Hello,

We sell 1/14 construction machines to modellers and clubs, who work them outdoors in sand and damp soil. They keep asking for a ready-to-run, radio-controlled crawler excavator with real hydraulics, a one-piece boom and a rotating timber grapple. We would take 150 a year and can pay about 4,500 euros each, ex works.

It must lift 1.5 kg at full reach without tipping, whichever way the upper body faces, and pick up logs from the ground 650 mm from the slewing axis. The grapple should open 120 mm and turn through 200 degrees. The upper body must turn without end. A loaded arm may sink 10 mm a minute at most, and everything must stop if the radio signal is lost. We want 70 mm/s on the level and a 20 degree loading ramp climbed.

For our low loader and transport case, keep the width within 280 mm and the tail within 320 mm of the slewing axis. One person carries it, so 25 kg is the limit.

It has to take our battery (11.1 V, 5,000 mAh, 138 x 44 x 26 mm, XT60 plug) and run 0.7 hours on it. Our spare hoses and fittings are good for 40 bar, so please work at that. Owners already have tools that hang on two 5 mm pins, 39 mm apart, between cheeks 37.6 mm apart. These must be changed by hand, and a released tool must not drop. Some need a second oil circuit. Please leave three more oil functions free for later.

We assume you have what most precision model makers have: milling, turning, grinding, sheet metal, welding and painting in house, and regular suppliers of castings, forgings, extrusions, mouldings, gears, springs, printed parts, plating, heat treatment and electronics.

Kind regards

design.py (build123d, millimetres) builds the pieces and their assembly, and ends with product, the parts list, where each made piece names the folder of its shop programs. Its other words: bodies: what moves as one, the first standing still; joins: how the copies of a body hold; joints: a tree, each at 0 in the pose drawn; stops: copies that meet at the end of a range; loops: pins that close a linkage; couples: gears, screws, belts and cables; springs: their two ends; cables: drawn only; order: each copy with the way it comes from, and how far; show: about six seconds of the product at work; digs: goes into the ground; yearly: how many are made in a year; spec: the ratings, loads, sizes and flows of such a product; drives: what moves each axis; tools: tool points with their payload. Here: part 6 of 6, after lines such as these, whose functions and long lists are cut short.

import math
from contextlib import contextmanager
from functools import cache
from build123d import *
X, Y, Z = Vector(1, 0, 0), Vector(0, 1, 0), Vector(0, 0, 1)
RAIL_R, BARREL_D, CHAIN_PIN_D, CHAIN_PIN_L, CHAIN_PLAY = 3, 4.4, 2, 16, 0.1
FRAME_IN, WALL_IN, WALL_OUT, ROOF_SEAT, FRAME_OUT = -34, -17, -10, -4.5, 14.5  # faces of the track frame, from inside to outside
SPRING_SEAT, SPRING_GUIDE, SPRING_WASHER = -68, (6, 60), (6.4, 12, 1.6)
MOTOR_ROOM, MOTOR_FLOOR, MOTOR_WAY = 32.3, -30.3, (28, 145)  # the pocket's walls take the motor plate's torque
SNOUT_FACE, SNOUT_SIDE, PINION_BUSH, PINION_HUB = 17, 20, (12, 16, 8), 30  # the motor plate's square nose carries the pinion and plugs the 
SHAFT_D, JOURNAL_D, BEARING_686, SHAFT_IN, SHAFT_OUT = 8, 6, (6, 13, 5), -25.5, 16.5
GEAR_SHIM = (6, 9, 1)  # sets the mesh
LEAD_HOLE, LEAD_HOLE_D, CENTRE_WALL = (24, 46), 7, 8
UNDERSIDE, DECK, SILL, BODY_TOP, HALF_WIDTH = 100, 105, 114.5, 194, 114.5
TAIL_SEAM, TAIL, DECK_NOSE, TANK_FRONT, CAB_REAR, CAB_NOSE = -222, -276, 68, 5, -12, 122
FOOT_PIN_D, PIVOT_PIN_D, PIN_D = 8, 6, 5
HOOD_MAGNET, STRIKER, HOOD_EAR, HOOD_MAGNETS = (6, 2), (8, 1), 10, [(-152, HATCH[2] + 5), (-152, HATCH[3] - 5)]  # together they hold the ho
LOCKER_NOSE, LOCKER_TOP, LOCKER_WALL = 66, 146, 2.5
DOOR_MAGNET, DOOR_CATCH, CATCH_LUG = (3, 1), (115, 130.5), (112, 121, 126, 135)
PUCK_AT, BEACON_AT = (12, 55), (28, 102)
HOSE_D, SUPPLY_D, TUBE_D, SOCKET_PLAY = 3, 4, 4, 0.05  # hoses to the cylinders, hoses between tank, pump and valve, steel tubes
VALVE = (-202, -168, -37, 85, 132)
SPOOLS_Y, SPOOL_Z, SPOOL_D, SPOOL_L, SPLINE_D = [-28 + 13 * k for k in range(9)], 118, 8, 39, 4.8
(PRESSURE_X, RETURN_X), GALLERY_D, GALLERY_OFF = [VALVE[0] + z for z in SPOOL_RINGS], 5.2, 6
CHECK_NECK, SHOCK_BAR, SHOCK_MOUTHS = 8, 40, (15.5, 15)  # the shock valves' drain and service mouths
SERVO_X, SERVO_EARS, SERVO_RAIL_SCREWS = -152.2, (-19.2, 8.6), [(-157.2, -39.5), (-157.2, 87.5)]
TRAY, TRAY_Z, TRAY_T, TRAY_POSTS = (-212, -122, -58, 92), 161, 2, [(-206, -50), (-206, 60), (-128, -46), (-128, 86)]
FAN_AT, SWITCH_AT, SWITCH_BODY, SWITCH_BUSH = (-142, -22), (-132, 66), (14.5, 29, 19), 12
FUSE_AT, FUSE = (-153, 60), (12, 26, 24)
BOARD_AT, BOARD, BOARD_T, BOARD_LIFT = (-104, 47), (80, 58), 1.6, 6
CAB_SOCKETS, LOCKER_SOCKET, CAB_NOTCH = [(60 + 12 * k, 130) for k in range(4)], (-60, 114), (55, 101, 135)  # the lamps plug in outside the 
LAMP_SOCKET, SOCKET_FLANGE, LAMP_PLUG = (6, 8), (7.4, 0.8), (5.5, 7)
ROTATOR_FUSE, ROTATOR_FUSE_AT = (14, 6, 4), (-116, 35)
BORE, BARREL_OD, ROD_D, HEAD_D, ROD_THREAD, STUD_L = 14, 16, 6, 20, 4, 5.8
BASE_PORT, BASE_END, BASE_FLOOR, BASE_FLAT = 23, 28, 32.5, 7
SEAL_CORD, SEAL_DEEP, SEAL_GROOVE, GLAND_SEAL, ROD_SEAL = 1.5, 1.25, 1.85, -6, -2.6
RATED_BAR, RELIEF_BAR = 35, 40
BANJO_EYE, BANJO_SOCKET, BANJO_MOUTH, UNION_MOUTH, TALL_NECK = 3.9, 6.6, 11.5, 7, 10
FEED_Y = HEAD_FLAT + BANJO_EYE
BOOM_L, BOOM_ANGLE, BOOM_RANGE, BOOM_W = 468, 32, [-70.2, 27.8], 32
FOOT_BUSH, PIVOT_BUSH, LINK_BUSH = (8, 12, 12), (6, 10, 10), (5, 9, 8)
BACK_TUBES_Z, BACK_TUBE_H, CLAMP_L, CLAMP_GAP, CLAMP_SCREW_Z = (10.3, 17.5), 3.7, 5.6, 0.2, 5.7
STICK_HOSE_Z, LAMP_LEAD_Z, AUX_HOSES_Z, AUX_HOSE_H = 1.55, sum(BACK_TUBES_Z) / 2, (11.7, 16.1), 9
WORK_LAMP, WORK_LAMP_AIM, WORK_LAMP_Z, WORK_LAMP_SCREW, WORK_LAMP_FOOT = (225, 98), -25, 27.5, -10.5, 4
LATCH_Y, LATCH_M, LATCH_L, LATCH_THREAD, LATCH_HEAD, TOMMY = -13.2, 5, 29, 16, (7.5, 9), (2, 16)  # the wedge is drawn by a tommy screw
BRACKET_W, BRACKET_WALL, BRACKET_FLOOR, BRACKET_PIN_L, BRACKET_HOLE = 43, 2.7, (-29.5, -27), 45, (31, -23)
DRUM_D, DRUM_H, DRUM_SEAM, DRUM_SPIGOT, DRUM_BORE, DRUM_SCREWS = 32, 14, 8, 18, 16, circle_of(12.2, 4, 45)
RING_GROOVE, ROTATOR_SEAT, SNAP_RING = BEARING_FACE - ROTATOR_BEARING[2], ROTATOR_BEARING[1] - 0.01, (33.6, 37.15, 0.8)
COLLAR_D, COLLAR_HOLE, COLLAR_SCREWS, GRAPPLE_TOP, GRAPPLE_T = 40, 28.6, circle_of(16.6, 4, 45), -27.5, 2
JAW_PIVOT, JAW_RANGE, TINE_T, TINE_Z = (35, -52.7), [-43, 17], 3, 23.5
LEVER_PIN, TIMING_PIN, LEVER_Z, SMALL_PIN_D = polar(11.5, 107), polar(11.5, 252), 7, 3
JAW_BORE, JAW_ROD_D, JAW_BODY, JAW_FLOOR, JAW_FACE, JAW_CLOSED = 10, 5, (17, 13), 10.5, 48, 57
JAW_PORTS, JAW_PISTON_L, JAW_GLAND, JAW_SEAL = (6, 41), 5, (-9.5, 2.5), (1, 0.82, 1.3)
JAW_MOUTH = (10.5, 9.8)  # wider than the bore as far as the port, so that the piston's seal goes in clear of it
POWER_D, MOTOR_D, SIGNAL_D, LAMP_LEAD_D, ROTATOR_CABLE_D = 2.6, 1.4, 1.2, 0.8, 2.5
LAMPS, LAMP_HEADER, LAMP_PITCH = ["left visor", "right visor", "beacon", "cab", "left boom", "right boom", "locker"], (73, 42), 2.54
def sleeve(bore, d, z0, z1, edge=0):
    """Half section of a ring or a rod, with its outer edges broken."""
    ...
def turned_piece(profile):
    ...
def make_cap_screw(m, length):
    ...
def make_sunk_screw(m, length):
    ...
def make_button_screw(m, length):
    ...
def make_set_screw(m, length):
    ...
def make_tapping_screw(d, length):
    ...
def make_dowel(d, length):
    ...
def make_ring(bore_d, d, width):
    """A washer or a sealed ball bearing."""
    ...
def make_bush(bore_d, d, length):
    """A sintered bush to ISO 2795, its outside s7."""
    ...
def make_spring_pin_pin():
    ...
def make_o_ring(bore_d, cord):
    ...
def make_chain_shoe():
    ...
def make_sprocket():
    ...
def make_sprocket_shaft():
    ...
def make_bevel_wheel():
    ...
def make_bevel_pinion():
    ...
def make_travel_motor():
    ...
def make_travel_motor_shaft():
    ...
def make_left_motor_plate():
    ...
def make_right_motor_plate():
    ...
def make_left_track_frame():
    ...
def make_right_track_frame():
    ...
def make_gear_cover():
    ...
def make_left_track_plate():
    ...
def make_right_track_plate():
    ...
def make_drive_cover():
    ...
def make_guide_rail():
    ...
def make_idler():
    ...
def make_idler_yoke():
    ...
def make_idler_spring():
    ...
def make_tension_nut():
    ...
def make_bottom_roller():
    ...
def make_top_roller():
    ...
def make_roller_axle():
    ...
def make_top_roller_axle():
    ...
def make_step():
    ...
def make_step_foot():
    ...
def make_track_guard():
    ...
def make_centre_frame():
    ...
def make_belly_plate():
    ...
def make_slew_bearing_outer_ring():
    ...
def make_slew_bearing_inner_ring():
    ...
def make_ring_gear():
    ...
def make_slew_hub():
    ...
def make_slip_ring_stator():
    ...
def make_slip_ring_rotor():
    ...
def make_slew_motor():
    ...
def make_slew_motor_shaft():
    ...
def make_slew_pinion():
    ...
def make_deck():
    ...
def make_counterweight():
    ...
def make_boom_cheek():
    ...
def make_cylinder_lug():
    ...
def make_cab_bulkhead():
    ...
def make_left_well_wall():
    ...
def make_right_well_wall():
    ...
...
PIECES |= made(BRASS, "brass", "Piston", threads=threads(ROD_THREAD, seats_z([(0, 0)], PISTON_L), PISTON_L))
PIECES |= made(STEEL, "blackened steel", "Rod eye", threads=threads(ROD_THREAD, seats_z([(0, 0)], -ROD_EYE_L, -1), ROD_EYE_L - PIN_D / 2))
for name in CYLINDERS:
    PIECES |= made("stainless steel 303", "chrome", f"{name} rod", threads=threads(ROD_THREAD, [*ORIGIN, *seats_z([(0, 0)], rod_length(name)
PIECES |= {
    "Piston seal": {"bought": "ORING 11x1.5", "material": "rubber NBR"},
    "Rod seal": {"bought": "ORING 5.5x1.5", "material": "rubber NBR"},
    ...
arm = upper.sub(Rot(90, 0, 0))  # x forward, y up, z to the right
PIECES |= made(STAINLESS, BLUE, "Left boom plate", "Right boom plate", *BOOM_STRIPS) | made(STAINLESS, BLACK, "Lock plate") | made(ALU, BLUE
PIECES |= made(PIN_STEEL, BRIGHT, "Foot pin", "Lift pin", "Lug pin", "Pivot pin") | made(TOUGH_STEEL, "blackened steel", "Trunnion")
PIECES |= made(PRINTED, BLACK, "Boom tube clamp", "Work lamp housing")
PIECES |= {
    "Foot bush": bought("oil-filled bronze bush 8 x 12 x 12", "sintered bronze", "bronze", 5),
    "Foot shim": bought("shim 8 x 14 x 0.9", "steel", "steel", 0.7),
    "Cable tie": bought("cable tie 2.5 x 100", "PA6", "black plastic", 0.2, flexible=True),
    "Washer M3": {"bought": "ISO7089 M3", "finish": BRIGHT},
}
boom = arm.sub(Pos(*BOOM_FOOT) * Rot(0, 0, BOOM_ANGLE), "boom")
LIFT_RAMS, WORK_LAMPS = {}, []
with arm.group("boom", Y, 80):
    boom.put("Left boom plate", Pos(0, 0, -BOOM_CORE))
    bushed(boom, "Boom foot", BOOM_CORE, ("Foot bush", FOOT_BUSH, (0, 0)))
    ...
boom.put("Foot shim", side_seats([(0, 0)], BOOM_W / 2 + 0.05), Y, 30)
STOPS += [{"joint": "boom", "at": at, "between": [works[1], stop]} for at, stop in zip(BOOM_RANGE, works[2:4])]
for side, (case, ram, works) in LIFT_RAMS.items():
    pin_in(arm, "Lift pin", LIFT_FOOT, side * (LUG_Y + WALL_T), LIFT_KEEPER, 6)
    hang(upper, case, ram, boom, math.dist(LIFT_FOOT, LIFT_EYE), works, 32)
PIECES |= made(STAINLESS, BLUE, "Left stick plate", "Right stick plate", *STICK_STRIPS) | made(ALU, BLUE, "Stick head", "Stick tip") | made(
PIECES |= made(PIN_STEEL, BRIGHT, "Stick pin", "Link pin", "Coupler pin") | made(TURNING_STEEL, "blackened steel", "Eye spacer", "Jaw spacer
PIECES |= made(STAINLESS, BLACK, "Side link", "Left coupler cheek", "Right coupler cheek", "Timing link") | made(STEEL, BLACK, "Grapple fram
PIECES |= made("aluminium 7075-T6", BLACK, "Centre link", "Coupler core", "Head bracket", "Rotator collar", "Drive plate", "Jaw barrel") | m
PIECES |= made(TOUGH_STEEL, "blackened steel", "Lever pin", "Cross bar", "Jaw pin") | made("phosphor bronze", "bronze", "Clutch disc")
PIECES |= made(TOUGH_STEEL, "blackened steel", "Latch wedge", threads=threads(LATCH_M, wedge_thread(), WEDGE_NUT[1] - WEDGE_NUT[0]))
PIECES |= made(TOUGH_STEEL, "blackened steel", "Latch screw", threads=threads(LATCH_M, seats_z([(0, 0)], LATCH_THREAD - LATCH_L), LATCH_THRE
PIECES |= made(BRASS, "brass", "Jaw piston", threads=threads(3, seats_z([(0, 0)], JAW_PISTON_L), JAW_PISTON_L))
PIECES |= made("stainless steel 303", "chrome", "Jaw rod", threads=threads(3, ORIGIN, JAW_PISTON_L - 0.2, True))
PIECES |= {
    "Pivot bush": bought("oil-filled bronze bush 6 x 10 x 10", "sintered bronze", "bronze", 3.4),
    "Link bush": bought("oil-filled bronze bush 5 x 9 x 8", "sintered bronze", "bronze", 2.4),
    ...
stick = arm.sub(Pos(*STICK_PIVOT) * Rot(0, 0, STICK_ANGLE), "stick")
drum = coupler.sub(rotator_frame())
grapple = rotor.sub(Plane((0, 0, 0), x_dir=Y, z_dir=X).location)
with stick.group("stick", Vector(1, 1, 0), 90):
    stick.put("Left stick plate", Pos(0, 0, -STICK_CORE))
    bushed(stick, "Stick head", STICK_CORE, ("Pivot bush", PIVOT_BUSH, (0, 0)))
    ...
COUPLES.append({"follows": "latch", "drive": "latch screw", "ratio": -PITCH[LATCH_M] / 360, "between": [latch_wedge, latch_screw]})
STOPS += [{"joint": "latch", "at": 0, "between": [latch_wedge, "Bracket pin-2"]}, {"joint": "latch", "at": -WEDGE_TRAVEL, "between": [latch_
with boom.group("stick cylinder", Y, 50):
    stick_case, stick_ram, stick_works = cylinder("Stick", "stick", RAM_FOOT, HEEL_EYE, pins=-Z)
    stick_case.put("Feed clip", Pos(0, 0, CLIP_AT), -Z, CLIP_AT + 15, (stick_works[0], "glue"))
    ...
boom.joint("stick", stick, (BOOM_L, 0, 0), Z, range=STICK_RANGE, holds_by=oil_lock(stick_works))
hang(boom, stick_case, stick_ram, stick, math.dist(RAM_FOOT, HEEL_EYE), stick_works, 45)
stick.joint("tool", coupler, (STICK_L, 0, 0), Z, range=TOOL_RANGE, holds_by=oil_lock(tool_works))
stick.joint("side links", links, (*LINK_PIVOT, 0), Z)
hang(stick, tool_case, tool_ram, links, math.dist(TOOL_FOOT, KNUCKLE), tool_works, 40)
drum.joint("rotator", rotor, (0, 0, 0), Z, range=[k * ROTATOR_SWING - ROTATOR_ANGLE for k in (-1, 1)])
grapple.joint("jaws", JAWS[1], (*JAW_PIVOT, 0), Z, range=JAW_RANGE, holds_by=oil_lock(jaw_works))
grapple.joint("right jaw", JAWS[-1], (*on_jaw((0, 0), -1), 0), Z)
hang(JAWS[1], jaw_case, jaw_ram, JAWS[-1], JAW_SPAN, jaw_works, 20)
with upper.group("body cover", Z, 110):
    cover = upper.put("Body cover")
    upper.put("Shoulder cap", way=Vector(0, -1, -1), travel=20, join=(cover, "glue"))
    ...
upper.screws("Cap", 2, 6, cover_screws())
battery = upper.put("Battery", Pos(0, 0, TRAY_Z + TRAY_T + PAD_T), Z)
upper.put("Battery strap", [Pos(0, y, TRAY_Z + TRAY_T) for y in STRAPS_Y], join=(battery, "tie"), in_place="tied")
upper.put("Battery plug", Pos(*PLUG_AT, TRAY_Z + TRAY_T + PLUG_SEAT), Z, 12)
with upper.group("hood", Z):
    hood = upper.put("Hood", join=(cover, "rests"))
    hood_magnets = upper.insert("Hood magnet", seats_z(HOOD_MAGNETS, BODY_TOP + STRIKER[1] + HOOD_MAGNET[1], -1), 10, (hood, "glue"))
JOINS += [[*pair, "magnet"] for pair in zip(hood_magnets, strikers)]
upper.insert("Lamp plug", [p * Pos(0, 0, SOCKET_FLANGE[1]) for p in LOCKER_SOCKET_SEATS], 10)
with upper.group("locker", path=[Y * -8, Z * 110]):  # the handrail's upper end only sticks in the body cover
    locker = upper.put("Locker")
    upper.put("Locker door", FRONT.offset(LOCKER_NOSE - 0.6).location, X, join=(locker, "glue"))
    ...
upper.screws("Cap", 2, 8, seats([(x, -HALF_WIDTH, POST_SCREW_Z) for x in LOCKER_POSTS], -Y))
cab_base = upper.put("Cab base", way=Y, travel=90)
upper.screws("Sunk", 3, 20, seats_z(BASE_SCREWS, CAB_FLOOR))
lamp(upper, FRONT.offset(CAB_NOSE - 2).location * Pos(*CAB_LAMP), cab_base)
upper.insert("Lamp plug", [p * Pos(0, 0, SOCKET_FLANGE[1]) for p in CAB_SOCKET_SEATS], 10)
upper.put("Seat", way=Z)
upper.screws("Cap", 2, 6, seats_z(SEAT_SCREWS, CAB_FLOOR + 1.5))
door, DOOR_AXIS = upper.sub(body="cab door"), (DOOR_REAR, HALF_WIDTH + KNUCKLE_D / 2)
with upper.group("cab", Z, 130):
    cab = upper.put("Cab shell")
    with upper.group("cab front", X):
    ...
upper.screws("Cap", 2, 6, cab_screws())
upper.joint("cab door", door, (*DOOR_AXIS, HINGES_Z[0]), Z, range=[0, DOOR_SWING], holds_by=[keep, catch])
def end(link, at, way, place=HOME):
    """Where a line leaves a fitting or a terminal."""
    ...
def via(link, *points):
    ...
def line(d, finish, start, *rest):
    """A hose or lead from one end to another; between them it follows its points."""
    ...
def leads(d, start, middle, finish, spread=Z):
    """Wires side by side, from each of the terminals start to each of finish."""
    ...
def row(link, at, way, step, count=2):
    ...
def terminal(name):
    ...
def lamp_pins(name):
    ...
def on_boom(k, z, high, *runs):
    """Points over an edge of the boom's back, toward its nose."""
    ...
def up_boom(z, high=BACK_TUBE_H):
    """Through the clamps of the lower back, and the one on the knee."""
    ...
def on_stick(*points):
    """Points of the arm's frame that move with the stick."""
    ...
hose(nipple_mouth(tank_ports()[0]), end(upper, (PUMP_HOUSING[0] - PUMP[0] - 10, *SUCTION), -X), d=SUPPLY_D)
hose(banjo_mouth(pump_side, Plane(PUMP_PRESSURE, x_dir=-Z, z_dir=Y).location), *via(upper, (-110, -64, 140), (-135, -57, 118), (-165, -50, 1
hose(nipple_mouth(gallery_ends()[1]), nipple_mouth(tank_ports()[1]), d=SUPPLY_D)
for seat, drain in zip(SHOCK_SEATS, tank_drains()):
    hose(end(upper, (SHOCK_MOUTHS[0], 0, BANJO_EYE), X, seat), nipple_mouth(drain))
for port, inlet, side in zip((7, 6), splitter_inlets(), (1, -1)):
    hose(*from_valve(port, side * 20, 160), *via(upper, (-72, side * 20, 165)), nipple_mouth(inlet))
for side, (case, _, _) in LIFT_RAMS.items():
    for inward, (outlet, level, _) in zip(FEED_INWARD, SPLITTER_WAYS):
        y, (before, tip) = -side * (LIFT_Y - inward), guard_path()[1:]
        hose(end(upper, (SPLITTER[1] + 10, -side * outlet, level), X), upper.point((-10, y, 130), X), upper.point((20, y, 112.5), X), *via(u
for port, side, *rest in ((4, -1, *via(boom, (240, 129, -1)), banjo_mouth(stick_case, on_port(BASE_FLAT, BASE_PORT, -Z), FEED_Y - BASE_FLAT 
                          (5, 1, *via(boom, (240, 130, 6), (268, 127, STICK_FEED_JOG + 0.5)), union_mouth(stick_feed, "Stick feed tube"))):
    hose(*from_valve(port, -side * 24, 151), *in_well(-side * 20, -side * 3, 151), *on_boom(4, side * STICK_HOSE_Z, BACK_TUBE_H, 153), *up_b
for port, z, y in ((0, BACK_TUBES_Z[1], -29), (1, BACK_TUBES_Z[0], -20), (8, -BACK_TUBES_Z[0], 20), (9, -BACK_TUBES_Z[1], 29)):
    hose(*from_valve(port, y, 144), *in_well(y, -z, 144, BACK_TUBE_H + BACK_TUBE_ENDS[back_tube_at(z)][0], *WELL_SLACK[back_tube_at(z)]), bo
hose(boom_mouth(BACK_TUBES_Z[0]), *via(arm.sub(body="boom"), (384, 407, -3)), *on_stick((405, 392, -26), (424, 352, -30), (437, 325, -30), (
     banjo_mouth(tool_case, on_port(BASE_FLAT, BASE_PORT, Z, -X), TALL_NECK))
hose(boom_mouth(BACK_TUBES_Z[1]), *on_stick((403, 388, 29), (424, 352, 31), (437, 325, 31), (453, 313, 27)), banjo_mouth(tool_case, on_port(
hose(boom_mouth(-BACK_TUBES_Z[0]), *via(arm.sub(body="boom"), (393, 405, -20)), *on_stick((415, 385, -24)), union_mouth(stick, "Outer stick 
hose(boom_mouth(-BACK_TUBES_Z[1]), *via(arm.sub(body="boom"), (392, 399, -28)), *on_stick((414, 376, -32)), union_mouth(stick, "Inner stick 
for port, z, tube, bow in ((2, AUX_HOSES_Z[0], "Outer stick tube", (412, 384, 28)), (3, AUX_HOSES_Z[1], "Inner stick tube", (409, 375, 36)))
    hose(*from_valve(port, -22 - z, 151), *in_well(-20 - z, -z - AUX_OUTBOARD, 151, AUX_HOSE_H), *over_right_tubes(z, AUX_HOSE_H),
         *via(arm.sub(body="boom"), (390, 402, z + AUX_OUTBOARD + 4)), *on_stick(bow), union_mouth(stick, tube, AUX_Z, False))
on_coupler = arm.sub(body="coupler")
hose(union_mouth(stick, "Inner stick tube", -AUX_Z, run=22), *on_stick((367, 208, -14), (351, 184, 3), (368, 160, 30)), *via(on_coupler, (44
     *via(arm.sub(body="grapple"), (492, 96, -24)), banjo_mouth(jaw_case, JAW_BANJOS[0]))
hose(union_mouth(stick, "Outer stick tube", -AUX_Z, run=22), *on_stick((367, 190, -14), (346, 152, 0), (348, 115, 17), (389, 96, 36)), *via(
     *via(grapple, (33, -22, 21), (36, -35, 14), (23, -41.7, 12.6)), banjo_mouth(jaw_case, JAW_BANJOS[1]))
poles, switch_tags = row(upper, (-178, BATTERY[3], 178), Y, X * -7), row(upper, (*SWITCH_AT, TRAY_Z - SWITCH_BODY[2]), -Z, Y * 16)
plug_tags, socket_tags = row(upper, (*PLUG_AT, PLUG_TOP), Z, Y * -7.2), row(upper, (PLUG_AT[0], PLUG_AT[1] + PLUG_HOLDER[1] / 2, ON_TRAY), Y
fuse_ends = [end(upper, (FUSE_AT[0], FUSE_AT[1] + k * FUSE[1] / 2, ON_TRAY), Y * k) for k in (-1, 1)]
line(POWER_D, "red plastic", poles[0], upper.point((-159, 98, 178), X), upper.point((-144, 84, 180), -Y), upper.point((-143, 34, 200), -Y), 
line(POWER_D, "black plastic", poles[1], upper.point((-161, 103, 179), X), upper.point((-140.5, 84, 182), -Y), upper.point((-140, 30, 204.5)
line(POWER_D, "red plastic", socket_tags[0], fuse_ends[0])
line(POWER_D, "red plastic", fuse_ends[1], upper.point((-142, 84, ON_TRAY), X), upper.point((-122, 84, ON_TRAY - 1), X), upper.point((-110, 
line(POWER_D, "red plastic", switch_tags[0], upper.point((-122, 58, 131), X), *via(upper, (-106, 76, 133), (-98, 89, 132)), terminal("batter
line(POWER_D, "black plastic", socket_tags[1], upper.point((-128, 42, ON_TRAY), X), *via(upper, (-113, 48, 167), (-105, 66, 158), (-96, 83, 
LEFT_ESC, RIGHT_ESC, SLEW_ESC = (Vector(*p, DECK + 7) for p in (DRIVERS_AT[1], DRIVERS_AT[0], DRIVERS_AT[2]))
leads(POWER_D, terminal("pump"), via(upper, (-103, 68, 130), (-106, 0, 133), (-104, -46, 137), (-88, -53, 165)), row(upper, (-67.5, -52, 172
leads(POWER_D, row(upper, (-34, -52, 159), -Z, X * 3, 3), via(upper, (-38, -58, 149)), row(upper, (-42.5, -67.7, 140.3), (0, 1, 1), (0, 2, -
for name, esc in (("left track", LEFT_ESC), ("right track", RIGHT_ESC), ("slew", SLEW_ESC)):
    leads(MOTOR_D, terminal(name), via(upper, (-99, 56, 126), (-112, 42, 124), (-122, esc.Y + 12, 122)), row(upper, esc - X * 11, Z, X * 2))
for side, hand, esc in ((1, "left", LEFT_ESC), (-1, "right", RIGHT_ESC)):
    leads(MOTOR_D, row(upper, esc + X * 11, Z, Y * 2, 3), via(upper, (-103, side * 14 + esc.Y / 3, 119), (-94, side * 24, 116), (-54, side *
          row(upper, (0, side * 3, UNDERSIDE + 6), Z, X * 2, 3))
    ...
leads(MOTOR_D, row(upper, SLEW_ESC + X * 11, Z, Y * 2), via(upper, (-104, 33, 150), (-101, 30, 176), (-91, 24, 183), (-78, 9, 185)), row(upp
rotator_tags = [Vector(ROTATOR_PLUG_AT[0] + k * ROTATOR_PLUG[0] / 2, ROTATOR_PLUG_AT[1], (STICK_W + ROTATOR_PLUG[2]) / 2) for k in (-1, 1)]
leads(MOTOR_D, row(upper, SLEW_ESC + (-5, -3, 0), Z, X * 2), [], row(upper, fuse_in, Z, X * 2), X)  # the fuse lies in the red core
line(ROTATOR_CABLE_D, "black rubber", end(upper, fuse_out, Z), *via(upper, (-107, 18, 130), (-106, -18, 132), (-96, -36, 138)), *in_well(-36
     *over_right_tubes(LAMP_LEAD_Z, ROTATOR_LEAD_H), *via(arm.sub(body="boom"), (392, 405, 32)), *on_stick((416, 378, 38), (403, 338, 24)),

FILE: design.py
line(ROTATOR_CABLE_D, "black rubber", end(stick, rotator_tags[1], X), *on_stick((409, 246, 23), (400, 228, 28), (381, 196, 20), (377, 172, 20)), *via(on_coupler, (386, 142, 17), (412, 120, 6)),
     end(drum, (0, 0, (DRUM_BORE - DRUM_D) / 2 - 1.5), Z, drum_lead_hole()[0]))
leads(MOTOR_D, terminal("fan"), via(upper, (-82, 60, 132), (-106, 46, 150), (-110, -6, 164), (-117, FAN_AT[1] + 2, 166)), row(upper, (FAN_AT[0] + 15, FAN_AT[1], TRAY_Z + 5), X, Y * 2))
# Receiver: its supply, and a flat three-core lead to each servo and controller
leads(MOTOR_D, terminal("receiver"), via(upper, (-62, 55, 130)), row(upper, (-60, 52, 142.5), -Z, X * 2.5), X)


def channel(k, *rest):
    line(SIGNAL_D, "orange plastic", end(upper, (-79.5, 50 + 4 * (k % 2), 145 + 1.6 * k), -X), *via(upper, (-104, 50 + 2 * (k % 2), 144 + k * 0.4)), *rest)


for k, y in enumerate(SPOOLS_Y):
    channel(k, *via(upper, (-119, 44 + (y - 44) * 0.2, 141), (-126, y + math.copysign(7, 44 - y), 134)), end(upper, (SERVO_X + 15.9, y, 131), X))
for k, esc in enumerate((LEFT_ESC, RIGHT_ESC, SLEW_ESC, SLEW_ESC + Y * 2)):
    channel(9 + k, *via(upper, (-112, 40, 138), (-116, esc.Y + 14, 126)), end(upper, esc + Y * 5.5, Z))
channel(13, *via(upper, (-110, 30, 147), (-109, -40, 140), (-88, -55, 158)), end(upper, (-67.5, -54, 163), -X))
# Lamps
CEILING_RUN = [(4, 107, 152), (0, 106, 220), (8, 104, 233)]


def lamp_lead(name, seat, inside, outside, tags, spread=Z):
    """From the board to a socket in a wall, and on from its plug."""
    leads(LAMP_LEAD_D, lamp_pins(name), via(upper, *inside), row(upper.sub(seat), (0, 0, -LAMP_SOCKET[1]), -Z, Y * 1.5), X)
    leads(LAMP_LEAD_D, row(upper.sub(seat), (0, 0, SOCKET_FLANGE[1] + LAMP_PLUG[1]), Z, Y * 1.5), via(upper, *outside), tags, spread)


to_cab = {name: (name, seat, [(-29, y, z - 3)]) for name, seat, (y, z) in zip(LAMPS[3::-1], CAB_SOCKET_SEATS, CAB_SOCKETS)}
for name, y, start in zip(LAMPS, VISOR_LAMPS[::-1], (99, 89)):
    lamp_lead(*to_cab[name], [(4, start, 134), *CEILING_RUN, (60, y, 233.5), (101, y, 231)], row(upper, (123, y, 231), -X, Y * 0.9))
lamp_lead(*to_cab["beacon"], [(4, 78, 134), *CEILING_RUN[:2], (20, 102, 231), (27.6, 102, 237), (28, 102, 241)], row(upper.sub(on_roof(*BEACON_AT)), (0, 0, 3.5), -Z, Y * 0.8), Y)
lamp_lead(*to_cab["cab"], [(4, 56, 127), (24, 48, 122), (92, 48, 122), (108, 63, 125), (109, 74, 124.5), (109, CAB_MID, 119), (108.6, CAB_MID, 111.5), (112, CAB_MID, 107.6)], row(upper, (CAB_NOSE - 2, CAB_MID, CAB_LAMP[1] + 1), -X, Y * 0.9), Y)
for stand, side, name in zip(WORK_LAMPS, (-1, 1), ("left boom", "right boom")):
    z = side * LAMP_LEAD_Z
    leads(LAMP_LEAD_D, lamp_pins(name), [*via(upper, (-42, 62, 124), (-50, 43, 120), (-48, 32, 134), (-38, 12 - z, 166), (-15, -z, 152)), *on_boom(4, z, BACK_TUBE_H - 1, 155, 146), *up_boom(z),
          *via(boom, (206, 125.5, side * 16), (209, 122, side * 23), (211, 107, side * WORK_LAMP_Z))], row(stand, (-2, 0, WORK_LAMP_Z - BOOM_W / 2), -X, Y * 0.9))
lamp_lead("locker", *LOCKER_SOCKET_SEATS, [(-50, 66, 142), (-100, 48, 128), (-101, 0, 128), (-100, -48, 122), (-78, -54, 114), (-20, -56, 114)],
          [(40, -72, 110), (57, LOCKER_LAMP[0], LOCKER_LAMP[1] + 2.3)], row(upper, (LOCKER_NOSE - 1.5, LOCKER_LAMP[0], LOCKER_LAMP[1] + 2), -X, Y * 0.9), Y)

# ---- Screws: black, as the painted structure; the bright ones are stainless
SCREW_STANDARDS = {"Cap": "ISO4762", "Sunk": "ISO10642", "Button": "ISO7380", "Set": "ISO4026", "Tapping": "TAPPING"}

for name in PLACES:
    if " screw M" in name and name not in PIECES:
        kind, _, size = name.removeprefix("Bright ").split()
        PIECES[name] = {"bought": f"{SCREW_STANDARDS[kind.capitalize()]} {size.lstrip('M') if kind == 'Tapping' else size}", "finish": BRIGHT if name.startswith("Bright") else "blackened steel"}

if __name__ == "__main__":
    assembly = Compound(children=[
        *copies("Centre frame", make_centre_frame()),  # Centre frame
        *copies("Left track frame", make_left_track_frame()),  # Left track frame
        *copies("Sunk screw M4x12", make_sunk_screw(4, 12)),  # Sunk screw M4x12
        *copies("Long cable bush", cable_bush(5, LEAD_HOLE_D, CENTRE_WALL + MOTOR_FLOOR - FRAME_IN)),  # Long cable bush
        *copies("Bearing 686", make_ring(*BEARING_686)),  # Bearing 686
        *copies("Sprocket shaft", make_sprocket_shaft()),  # Sprocket shaft
        *copies("Sprocket", make_sprocket()),  # Sprocket
        *copies("Cap screw M3x8", make_cap_screw(3, 8)),  # Cap screw M3x8
        *copies("Bevel wheel", make_bevel_wheel()),  # Bevel wheel
        *copies("Gear shim", make_ring(*GEAR_SHIM)),  # Gear shim
        *copies("Pinion bush", make_bush(*PINION_BUSH)),  # Pinion bush
        *copies("Button screw M3x10", make_button_screw(3, 10)),  # Button screw M3x10
        *copies("Gear cover", make_gear_cover()),  # Gear cover
        *copies("Travel motor", make_travel_motor()),  # Travel motor
        *copies("Travel motor shaft", make_travel_motor_shaft()),  # Travel motor shaft
        *copies("Left motor plate", make_left_motor_plate()),  # Left motor plate
        *copies("Sunk screw M3x10", make_sunk_screw(3, 10)),  # Sunk screw M3x10
        *copies("Bevel pinion", make_bevel_pinion()),  # Bevel pinion
        *copies("Sunk screw M2x6", make_sunk_screw(2, 6)),  # Sunk screw M2x6
        *copies("Idler yoke", make_idler_yoke()),  # Idler yoke
        *copies("Spring guide", turned_piece(sleeve(0, SPRING_GUIDE[0], -SPRING_GUIDE[1], 0, 0.6))),  # Spring guide
        *copies("Tension nut", make_tension_nut()),  # Tension nut
        *copies("Spring washer", make_ring(*SPRING_WASHER)),  # Spring washer
        *copies("Idler spring", make_idler_spring()),  # Idler spring
        *copies("Idler", make_idler()),  # Idler
        *copies("Idler shim", make_ring(6.1, 8, 1)),  # Idler shim
        *copies("Idler axle", make_dowel(JOURNAL_D, 28)),  # Idler axle
        *copies("Roller axle", make_roller_axle()),  # Roller axle
        *copies("Bottom roller", make_bottom_roller()),  # Bottom roller
        *copies("Top roller", make_top_roller()),  # Top roller
        *copies("Top roller axle", make_top_roller_axle()),  # Top roller axle
        *copies("Chain shoe", make_chain_shoe()),  # Chain shoe
        *copies("Chain pin", make_dowel(CHAIN_PIN_D, CHAIN_PIN_L)),  # Chain pin
        *copies("Master pin", make_spring_pin_pin()),  # Master pin
        *copies("Left track plate", make_left_track_plate()),  # Left track plate
        *copies("Guide rail", make_guide_rail()),  # Guide rail
        *copies("Step foot", make_step_foot()),  # Step foot
        *copies("Step", make_step()),  # Step
        *copies("Cap screw M2x8", make_cap_screw(2, 8)),  # Cap screw M2x8
        *copies("Track guard", make_track_guard()),  # Track guard
        *copies("Cap screw M2x5", make_cap_screw(2, 5)),  # Cap screw M2x5
        *copies("Cap screw M2x6", make_cap_screw(2, 6)),  # Cap screw M2x6
        *copies("Cap screw M2x4", make_cap_screw(2, 4)),  # Cap screw M2x4
        *copies("Cap screw M2x3", make_cap_screw(2, 3)),  # Cap screw M2x3
        *copies("Drive cover", make_drive_cover()),  # Drive cover
        *copies("Right track frame", make_right_track_frame()),  # Right track frame
        *copies("Right motor plate", make_right_motor_plate()),  # Right motor plate
        *copies("Right track plate", make_right_track_plate()),  # Right track plate
        *copies("Belly plate", make_belly_plate()),  # Belly plate
        *copies("Button screw M3x6", make_button_screw(3, 6)),  # Button screw M3x6
        *copies("Slew bearing outer ring", make_slew_bearing_outer_ring()),  # Slew bearing outer ring
        *copies("Slew bearing inner ring", make_slew_bearing_inner_ring()),  # Slew bearing inner ring
        *copies("Ring gear", make_ring_gear()),  # Ring gear
        *copies("Sunk screw M5x30", make_sunk_screw(5, 30)),  # Sunk screw M5x30
        *copies("Slew hub", make_slew_hub()),  # Slew hub
        *copies("Slip ring rotor", make_slip_ring_rotor()),  # Slip ring rotor
        *copies("Slip ring stator", make_slip_ring_stator()),  # Slip ring stator
        *copies("Button screw M5x10", make_button_screw(5, 10)),  # Button screw M5x10
        *copies("Deck", make_deck()),  # Deck
        *copies("Valve block", make_valve_block()),  # Valve block
        *copies("Servo rail", make_servo_rail()),  # Servo rail
        *copies("Valve spool", make_valve_spool()),  # Valve spool
        *copies("Spool seal", make_o_ring(6, 1)),  # Spool seal
        *copies("Servo", make_servo()),  # Servo
        *copies("Servo output", make_servo_output()),  # Servo output
        *copies("Set screw M2x2", make_set_screw(2, 2)),  # Set screw M2x2
        *copies("Hose nipple M5", hose_nipple(5, HOSE_D)),  # Hose nipple M5
        *copies("Port plug M5", port_plug(5)),  # Port plug M5
        *copies("Hose nipple M6", hose_nipple(6, SUPPLY_D)),  # Hose nipple M6
        *copies("Pressure gauge", make_pressure_gauge()),  # Pressure gauge
        *copies("Port plug M6", port_plug(6)),  # Port plug M6
        *copies("Tank", make_tank()),  # Tank
        *copies("Strainer", make_strainer()),  # Strainer
        *copies("Tank gasket", make_tank_gasket()),  # Tank gasket
        *copies("Tank lid", make_tank_lid()),  # Tank lid
        *copies("Cap screw M2.5x10", make_cap_screw(2.5, 10)),  # Cap screw M2.5x10
        *copies("Filler", make_filler()),  # Filler
        *copies("Pump housing", make_pump_housing()),  # Pump housing
        *copies("Pump motor stator", make_pump_motor_stator()),  # Pump motor stator
        *copies("Pump motor rotor", make_pump_motor_rotor()),  # Pump motor rotor
        *copies("Pump coupling", make_pump_coupling()),  # Pump coupling
        *copies("Set screw M3x4", make_set_screw(3, 4)),  # Set screw M3x4
        *copies("Sunk screw M3x30", make_sunk_screw(3, 30)),  # Sunk screw M3x30
        *copies("Pump", make_pump()),  # Pump
        *copies("Pump shaft", make_pump_shaft()),  # Pump shaft
        *copies("Cap screw M3x20", make_cap_screw(3, 20)),  # Cap screw M3x20
        *copies("Relief valve", make_relief_valve()),  # Relief valve
        *copies("Supply banjo", banjo(0, SUPPLY_D)),  # Supply banjo
        *copies("Check valve", banjo(CHECK_NECK, SUPPLY_D, 6)),  # Check valve
        *copies("Shock valve", make_shock_valve()),  # Shock valve
        *copies("Rotator fuse", electronics_box(*ROTATOR_FUSE)),  # Rotator fuse
        *copies("Slew motor", make_slew_motor()),  # Slew motor
        *copies("Slew motor shaft", make_slew_motor_shaft()),  # Slew motor shaft
        *copies("Sunk screw M3x8", make_sunk_screw(3, 8)),  # Sunk screw M3x8
        *copies("Slew pinion", make_slew_pinion()),  # Slew pinion
        *copies("Boom cheek", make_boom_cheek()),  # Boom cheek
        *copies("Cylinder lug", make_cylinder_lug()),  # Cylinder lug
        *copies("Sill post", make_sill_post()),  # Sill post
        *copies("Oil splitter", make_oil_splitter()),  # Oil splitter
        *copies("Board post", standoff(BOARD_LIFT)),  # Board post
        *copies("Power board", make_power_board()),  # Power board
        *copies("Cap screw M2.5x6", make_cap_screw(2.5, 6)),  # Cap screw M2.5x6
        *copies("Track controller", electronics_box(28, 20, 7, 4)),  # Track controller
        *copies("Slew controller", electronics_box(28, 20, 7, 4)),  # Slew controller
        *copies("Left well wall", make_left_well_wall()),  # Left well wall
        *copies("Tie bar", make_tie_bar()),  # Tie bar
        *copies("Sunk screw M2x10", make_sunk_screw(2, 10)),  # Sunk screw M2x10
        *copies("Receiver", electronics_box(47, 27, 13)),  # Receiver
        *copies("Right well wall", make_right_well_wall()),  # Right well wall
        *copies("Pump controller", electronics_box(55, 26, 10, 6)),  # Pump controller
        *copies("Cab bulkhead", make_cab_bulkhead()),  # Cab bulkhead
        *copies("Lamp socket", make_lamp_socket()),  # Lamp socket
        *copies("Well back", make_well_back()),  # Well back
        *copies("Tank front", make_tank_front()),  # Tank front
        *copies("Counterweight", make_counterweight()),  # Counterweight
        *copies("Cap screw M5x25", make_cap_screw(5, 25)),  # Cap screw M5x25
        *copies("Tray post", standoff(TRAY_Z - DECK)),  # Tray post
        *copies("Battery tray", make_battery_tray()),  # Battery tray
        *copies("Main switch", make_main_switch()),  # Main switch
        *copies("Switch nut", make_switch_nut()),  # Switch nut
        *copies("Fan", make_fan()),  # Fan
        *copies("Cap screw M2x12", make_cap_screw(2, 12)),  # Cap screw M2x12
        *copies("Main fuse", electronics_box(*FUSE)),  # Main fuse
        *copies("Battery socket", make_battery_socket()),  # Battery socket
        *copies("Sunk screw M2.5x6", make_sunk_screw(2.5, 6)),  # Sunk screw M2.5x6
        *copies("Battery pad", make_battery_pad()),  # Battery pad
        *copies("Left boom plate", make_left_boom_plate()),  # Left boom plate
        *copies("Boom foot", make_boom_foot()),  # Boom foot
        *copies("Foot bush", make_bush(*FOOT_BUSH)),  # Foot bush
        *copies("Boom knee", make_boom_knee()),  # Boom knee
        *copies("Trunnion", make_trunnion()),  # Trunnion
        *copies("Boom rib", make_boom_rib()),  # Boom rib
        *copies("Boom nose", make_boom_nose()),  # Boom nose
        *copies("Right boom plate", make_right_boom_plate()),  # Right boom plate
        *copies("Lower belly strip", make_lower_belly_strip()),  # Lower belly strip
        *copies("Upper belly strip", make_upper_belly_strip()),  # Upper belly strip
        *copies("Upper back strip", make_upper_back_strip()),  # Upper back strip
        *copies("Lower back strip", make_lower_back_strip()),  # Lower back strip
        *copies("Ram lug", make_ram_lug()),  # Ram lug
        *copies("Boom tube clamp", make_boom_tube_clamp()),  # Boom tube clamp
        *copies("Boom tube", make_boom_tube()),  # Boom tube
        *copies("Inner boom tube", make_inner_boom_tube()),  # Inner boom tube
        *copies("Tube union", make_tube_union()),  # Tube union
        *copies("Cable tie", make_cable_tie()),  # Cable tie
        *copies("Work lamp housing", make_work_lamp_housing()),  # Work lamp housing
        *copies("Lock plate", make_lock_plate()),  # Lock plate
        *copies("LED lamp", make_led_lamp()),  # LED lamp
        *copies("Boom barrel", make_boom_barrel()),  # Boom barrel
        *copies("Cylinder base", make_cylinder_base()),  # Cylinder base
        *copies("Cylinder head", make_cylinder_head()),  # Cylinder head
        *copies("Port boss", make_port_boss()),  # Port boss
        *copies("Gland", make_gland()),  # Gland
        *copies("Piston seal", make_o_ring(BORE - 2 * SEAL_CORD, SEAL_CORD)),  # Piston seal
        *copies("Rod seal", make_o_ring(ROD_D - 0.5, SEAL_CORD)),  # Rod seal
        *copies("Boom rod", make_boom_rod()),  # Boom rod
        *copies("Piston", make_piston()),  # Piston
        *copies("Rod eye", make_rod_eye()),  # Rod eye
        *copies("Cap screw M1.6x6", make_cap_screw(1.6, 6)),  # Cap screw M1.6x6
        *copies("Tube tie", make_tube_tie()),  # Tube tie
        *copies("Lift base tube", make_lift_base_tube()),  # Lift base tube
        *copies("Long banjo", banjo(FEED_Y - BASE_FLAT - BANJO_EYE, TUBE_D)),  # Long banjo
        *copies("Guarded union", make_guarded_union()),  # Guarded union
        *copies("Lift head tube", make_lift_head_tube()),  # Lift head tube
        *copies("Banjo", banjo(0, TUBE_D)),  # Banjo
        *copies("Washer M3", make_ring(3.2, 7, 0.5)),  # Washer M3
        *copies("Bright button screw M3x6", make_button_screw(3, 6)),  # Bright button screw M3x6
        *copies("Foot shim", make_ring(8.1, 14, 0.9)),  # Foot shim
        *copies("Foot pin", make_foot_pin()),  # Foot pin
        *copies("Keeper", make_keeper()),  # Keeper
        *copies("Lift pin", make_lift_pin()),  # Lift pin
        *copies("Left stick plate", make_left_stick_plate()),  # Left stick plate
        *copies("Stick head", make_stick_head()),  # Stick head
        *copies("Pivot bush", make_bush(*PIVOT_BUSH)),  # Pivot bush
        *copies("Stick rib", make_stick_rib()),  # Stick rib
        *copies("Stick tip", make_stick_tip()),  # Stick tip
        *copies("Link bush", make_bush(*LINK_BUSH)),  # Link bush
        *copies("Right stick plate", make_right_stick_plate()),  # Right stick plate
        *copies("Stick belly strip", make_stick_belly_strip()),  # Stick belly strip
        *copies("Stick back strip", make_stick_back_strip()),  # Stick back strip
        *copies("Rotator plug", make_rotator_plug()),  # Rotator plug
        *copies("Stick tube clamp", make_stick_tube_clamp()),  # Stick tube clamp
        *copies("Outer stick tube", make_outer_stick_tube()),  # Outer stick tube
        *copies("Quick coupling", make_quick_coupling()),  # Quick coupling
        *copies("Inner stick tube", make_inner_stick_tube()),  # Inner stick tube
        *copies("Sunk screw M2x12", make_sunk_screw(2, 12)),  # Sunk screw M2x12
        *copies("Coupler core", make_coupler_core()),  # Coupler core
        *copies("Left coupler cheek", make_left_coupler_cheek()),  # Left coupler cheek
        *copies("Right coupler cheek", make_right_coupler_cheek()),  # Right coupler cheek
        *copies("Centre link", make_centre_link()),  # Centre link
        *copies("Coupler pin", make_coupler_pin()),  # Coupler pin
        *copies("Sunk screw M2x5", make_sunk_screw(2, 5)),  # Sunk screw M2x5
        *copies("Tool barrel", make_tool_barrel()),  # Tool barrel
        *copies("Tool cylinder base", make_tool_cylinder_base()),  # Tool cylinder base
        *copies("Tool rod", make_tool_rod()),  # Tool rod
        *copies("Tall banjo", banjo(TALL_NECK, HOSE_D)),  # Tall banjo
        *copies("Tool feed tube", make_tool_feed_tube()),  # Tool feed tube
        *copies("Double banjo", make_double_banjo()),  # Double banjo
        *copies("Eye spacer", make_eye_spacer()),  # Eye spacer
        *copies("Stick pin", make_stick_pin()),  # Stick pin

        *copies("Sunk screw M2x4", make_sunk_screw(2, 4)),  # Sunk screw M2x4
        *copies("Link pin", make_link_pin()),  # Link pin
        *copies("Side link", make_side_link()),  # Side link
        *copies("Grapple frame", make_grapple_frame()),  # Grapple frame
        *copies("Rotator drum", make_rotator_drum()),  # Rotator drum
        *copies("Small cable bush", cable_bush(2.55, 4, (DRUM_D - DRUM_BORE) / 2)),  # Small cable bush
        *copies("Rotator motor", make_rotator_motor()),  # Rotator motor
        *copies("Rotator motor shaft", make_rotator_motor_shaft()),  # Rotator motor shaft
        *copies("Cap screw M1.6x4", make_cap_screw(1.6, 4)),  # Cap screw M1.6x4
        *copies("Rotator collar", make_rotator_collar()),  # Rotator collar
        *copies("Rotator outer ring", rotator_race(1)),  # Rotator outer ring
        *copies("Rotator inner ring", rotator_race(-1)),  # Rotator inner ring
        *copies("Snap ring", make_ring(*SNAP_RING)),  # Snap ring
        *copies("Clutch disc", make_clutch_disc()),  # Clutch disc
        *copies("Clutch spring", make_clutch_spring()),  # Clutch spring
        *copies("Black washer M3", make_ring(3.2, 7, 0.5)),  # Black washer M3
        *copies("Retaining ring", make_ring(19, 22.2, 1.2)),  # Retaining ring
        *copies("Drive plate", make_drive_plate()),  # Drive plate
        *copies("Jaw barrel", make_jaw_barrel()),  # Jaw barrel
        *copies("Jaw gland", make_jaw_gland()),  # Jaw gland
        *copies("Jaw gland seal", make_o_ring(JAW_MOUTH[0] - 2 * JAW_SEAL[0], JAW_SEAL[0])),  # Jaw gland seal
        *copies("Jaw rod seal", make_o_ring(JAW_ROD_D - 0.4, JAW_SEAL[0])),  # Jaw rod seal
        *copies("Jaw rod", make_jaw_rod()),  # Jaw rod
        *copies("Jaw piston", make_jaw_piston()),  # Jaw piston
        *copies("Jaw piston seal", make_o_ring(JAW_BORE - 2 * JAW_SEAL[0], JAW_SEAL[0])),  # Jaw piston seal
        *copies("Cap screw M1.6x5", make_cap_screw(1.6, 5)),  # Cap screw M1.6x5
        *copies("Hose banjo", banjo(0, HOSE_D)),  # Hose banjo
        *copies("Cross bar", make_cross_bar()),  # Cross bar
        *copies("Jaw lever", make_jaw_lever()),  # Jaw lever
        *copies("Barrel pin", make_dowel(SMALL_PIN_D, 2 * (LEVER_Z + GRAPPLE_T))),  # Barrel pin
        *copies("Timing link", make_timing_link()),  # Timing link
        *copies("Lever pin", make_lever_pin()),  # Lever pin
        *copies("Jaw pin", make_jaw_pin()),  # Jaw pin
        *copies("Jaw spacer", make_jaw_spacer()),  # Jaw spacer
        *copies("Blade", make_blade()),  # Blade
        *copies("Tine", make_tine()),  # Tine
        *copies("Head bracket", make_head_bracket()),  # Head bracket
        *copies("Sunk screw M2.5x8", make_sunk_screw(2.5, 8)),  # Sunk screw M2.5x8
        *copies("Bracket pin", make_dowel(PIN_D, BRACKET_PIN_L)),  # Bracket pin
        *copies("Latch screw", make_latch_screw()),  # Latch screw
        *copies("Latch wedge", make_latch_wedge()),  # Latch wedge
        *copies("Latch dowel", make_dowel(*TOMMY)),  # Latch dowel
        *copies("Bracket spacer", make_bracket_spacer()),  # Bracket spacer
        *copies("Tommy bar", make_dowel(*TOMMY)),  # Tommy bar
        *copies("Pivot pin", make_pivot_pin()),  # Pivot pin
        *copies("Stick barrel", make_stick_barrel()),  # Stick barrel
        *copies("Stick rod", make_stick_rod()),  # Stick rod
        *copies("Feed clip", make_feed_clip()),  # Feed clip
        *copies("Long hose banjo", banjo(FEED_Y - BASE_FLAT - BANJO_EYE, HOSE_D)),  # Long hose banjo
        *copies("Stick feed tube", make_stick_feed_tube()),  # Stick feed tube
        *copies("Lug pin", make_lug_pin()),  # Lug pin
        *copies("Body cover", make_body_cover()),  # Body cover
        *copies("Shoulder cap", make_shoulder_cap()),  # Shoulder cap
        *copies("Grille", make_grille()),  # Grille
        *copies("Door latch", make_door_latch()),  # Door latch
        *copies("Grab rail", make_grab_rail()),  # Grab rail
        *copies("Battery", make_battery()),  # Battery
        *copies("Battery strap", make_battery_strap()),  # Battery strap
        *copies("Battery plug", make_battery_plug()),  # Battery plug
        *copies("Hood", make_hood()),  # Hood
        *copies("Hood magnet", make_magnet(*HOOD_MAGNET)),  # Hood magnet
        *copies("Striker disc", make_ring(0, *STRIKER)),  # Striker disc
        *copies("Lamp plug", make_lamp_plug()),  # Lamp plug
        *copies("Locker", make_locker()),  # Locker
        *copies("Locker door", make_locker_door()),  # Locker door
        *copies("Locker step", make_locker_step()),  # Locker step
        *copies("Handrail", make_handrail()),  # Handrail
        *copies("Knee rail", make_knee_rail()),  # Knee rail
        *copies("Cab base", make_cab_base()),  # Cab base
        *copies("Sunk screw M3x20", make_sunk_screw(3, 20)),  # Sunk screw M3x20
        *copies("Seat", make_seat()),  # Seat
        *copies("Cab shell", make_cab_shell()),  # Cab shell
        *copies("Cab front", make_cab_front()),  # Cab front
        *copies("Windscreen", make_windscreen()),  # Windscreen
        *copies("Wiper", make_wiper()),  # Wiper
        *copies("Door frame", make_door_frame()),  # Door frame
        *copies("Door pane", make_door_pane()),  # Door pane
        *copies("Quarter frame", make_quarter_frame()),  # Quarter frame
        *copies("Quarter pane", make_quarter_pane()),  # Quarter pane
        *copies("Right frame", make_right_frame()),  # Right frame
        *copies("Right pane", make_right_pane()),  # Right pane
        *copies("Rear pane", make_rear_pane()),  # Rear pane
        *copies("Door hinge", make_door_hinge()),  # Door hinge
        *copies("Door hinge leaf", make_door_hinge_leaf()),  # Door hinge leaf
        *copies("Cab door", make_cab_door()),  # Cab door
        *copies("Door magnet", make_magnet(*DOOR_MAGNET)),  # Door magnet
        *copies("Door handle", make_door_handle()),  # Door handle
        *copies("Cab rail", make_cab_rail()),  # Cab rail
        *copies("Roof plate", make_roof_plate()),  # Roof plate
        *copies("Tapping screw M2.2x6.5", make_tapping_screw(2.2, 6.5)),  # Tapping screw M2.2x6.5
        *copies("Antenna", make_antenna()),  # Antenna
        *copies("Beacon foot", make_beacon_foot()),  # Beacon foot
        *copies("Beacon", make_beacon()),  # Beacon
    ])

product = {
    "name": "RC hydraulic crawler excavator 1/14 with rotating timber grapple",
    "yearly": 150,
    "pieces": PIECES,
    "bodies": BODIES,
    "joins": JOINS,  # set screws, keepers' screws and the screws in the ends of pins also have threadlocker, which is not listed
    "joints": JOINTS,
    "loops": LOOPS,
    "couples": COUPLES,
    "drives": DRIVES,
    "stops": STOPS,
    "springs": SPRINGS,
    "tools": [{"on": grapple_frame, "at": grapple.at(0, JAW_PIVOT[1] - 35, 0), "payload_kg": 1.5}],
    # 11.1 V rail: the battery, through its plug, the 25 A main fuse under the hood and the main switch, which cuts all drives.
    #   Pump motor, 8 A: pump controller. The other drives and the fan are behind the board's 11 A resettable fuse.
    #   Travel motors, 2.5 A each and 4.5 A at peak: track controllers, three leads each through the slip ring.
    #   Slew motor, 1.2 A, and rotator motor, 0.3 A at 6 V behind its own 0.5 A fuse: the two channels of the slew controller. Fan, 0.1 A: the board.
    # 5 V rail, 5 A: the board's step-down converter, behind a 3 A resettable fuse of its own, so that a stalled drive leaves the valves alive.
    #   It feeds the receiver, through that the nine servos (0.3 A each at work, 1.2 A stalled), and seven lamps of 20 mA.
    # Signals: one receiver channel to each servo and controller; on loss of signal they stop and the valves centre.
    # Oil, 0.6 l/min at 40 bar: valve 1 tool, 2 spare couplings, 3 stick, 4 boom, 5 jaws, 6 to 9 plugged.
    #   The check valve keeps a load from running back through the pump; the shock valves let the curled tool give way at 40 bar.
    #   The transmitter runs the pump only while a valve is open; the relief valve passes what that does not take.
    "cables": CABLES,
    "order": STEPS[0],
    "digs": ["Tine-1", "Tine-2", "Tine-3", "Tine-4", "Blade-1", "Blade-2"],
    "show": [
        {"light": True, "move": {"jaws": -38}, "seconds": 0.9},
        {"move": {"boom": 24, "stick": 12, "tool": -36}, "seconds": 1},
        {"move": {"slew": 85, "rotator": 100, "left track": 200, "right track": 200}, "seconds": 1.9},
        {"move": {"boom": -12, "stick": 62, "tool": -50}, "seconds": 1.6},
        {"move": {"jaws": 15}, "seconds": 1.2},
    ],
    "spec": {"grams": 20000, "volts": 11.1, "run_hours": 0.7, "loads": [{"in": "Boom barrel-1", "bar": 40}, {"in": "Valve block-1", "bar": 40}],
             "flows": [{"of": "oil", "bar": RELIEF_BAR, "bore": 1, "in": upper.at(PRESSURE_X, VALVE[2] + 1, SPOOL_Z - GALLERY_OFF), "out": upper.at(*valve_ports()[7], VALVE[4] - 1),
                        "open": {"valve 4": -45}, "shut": {"valve 4": 0}}]},
}
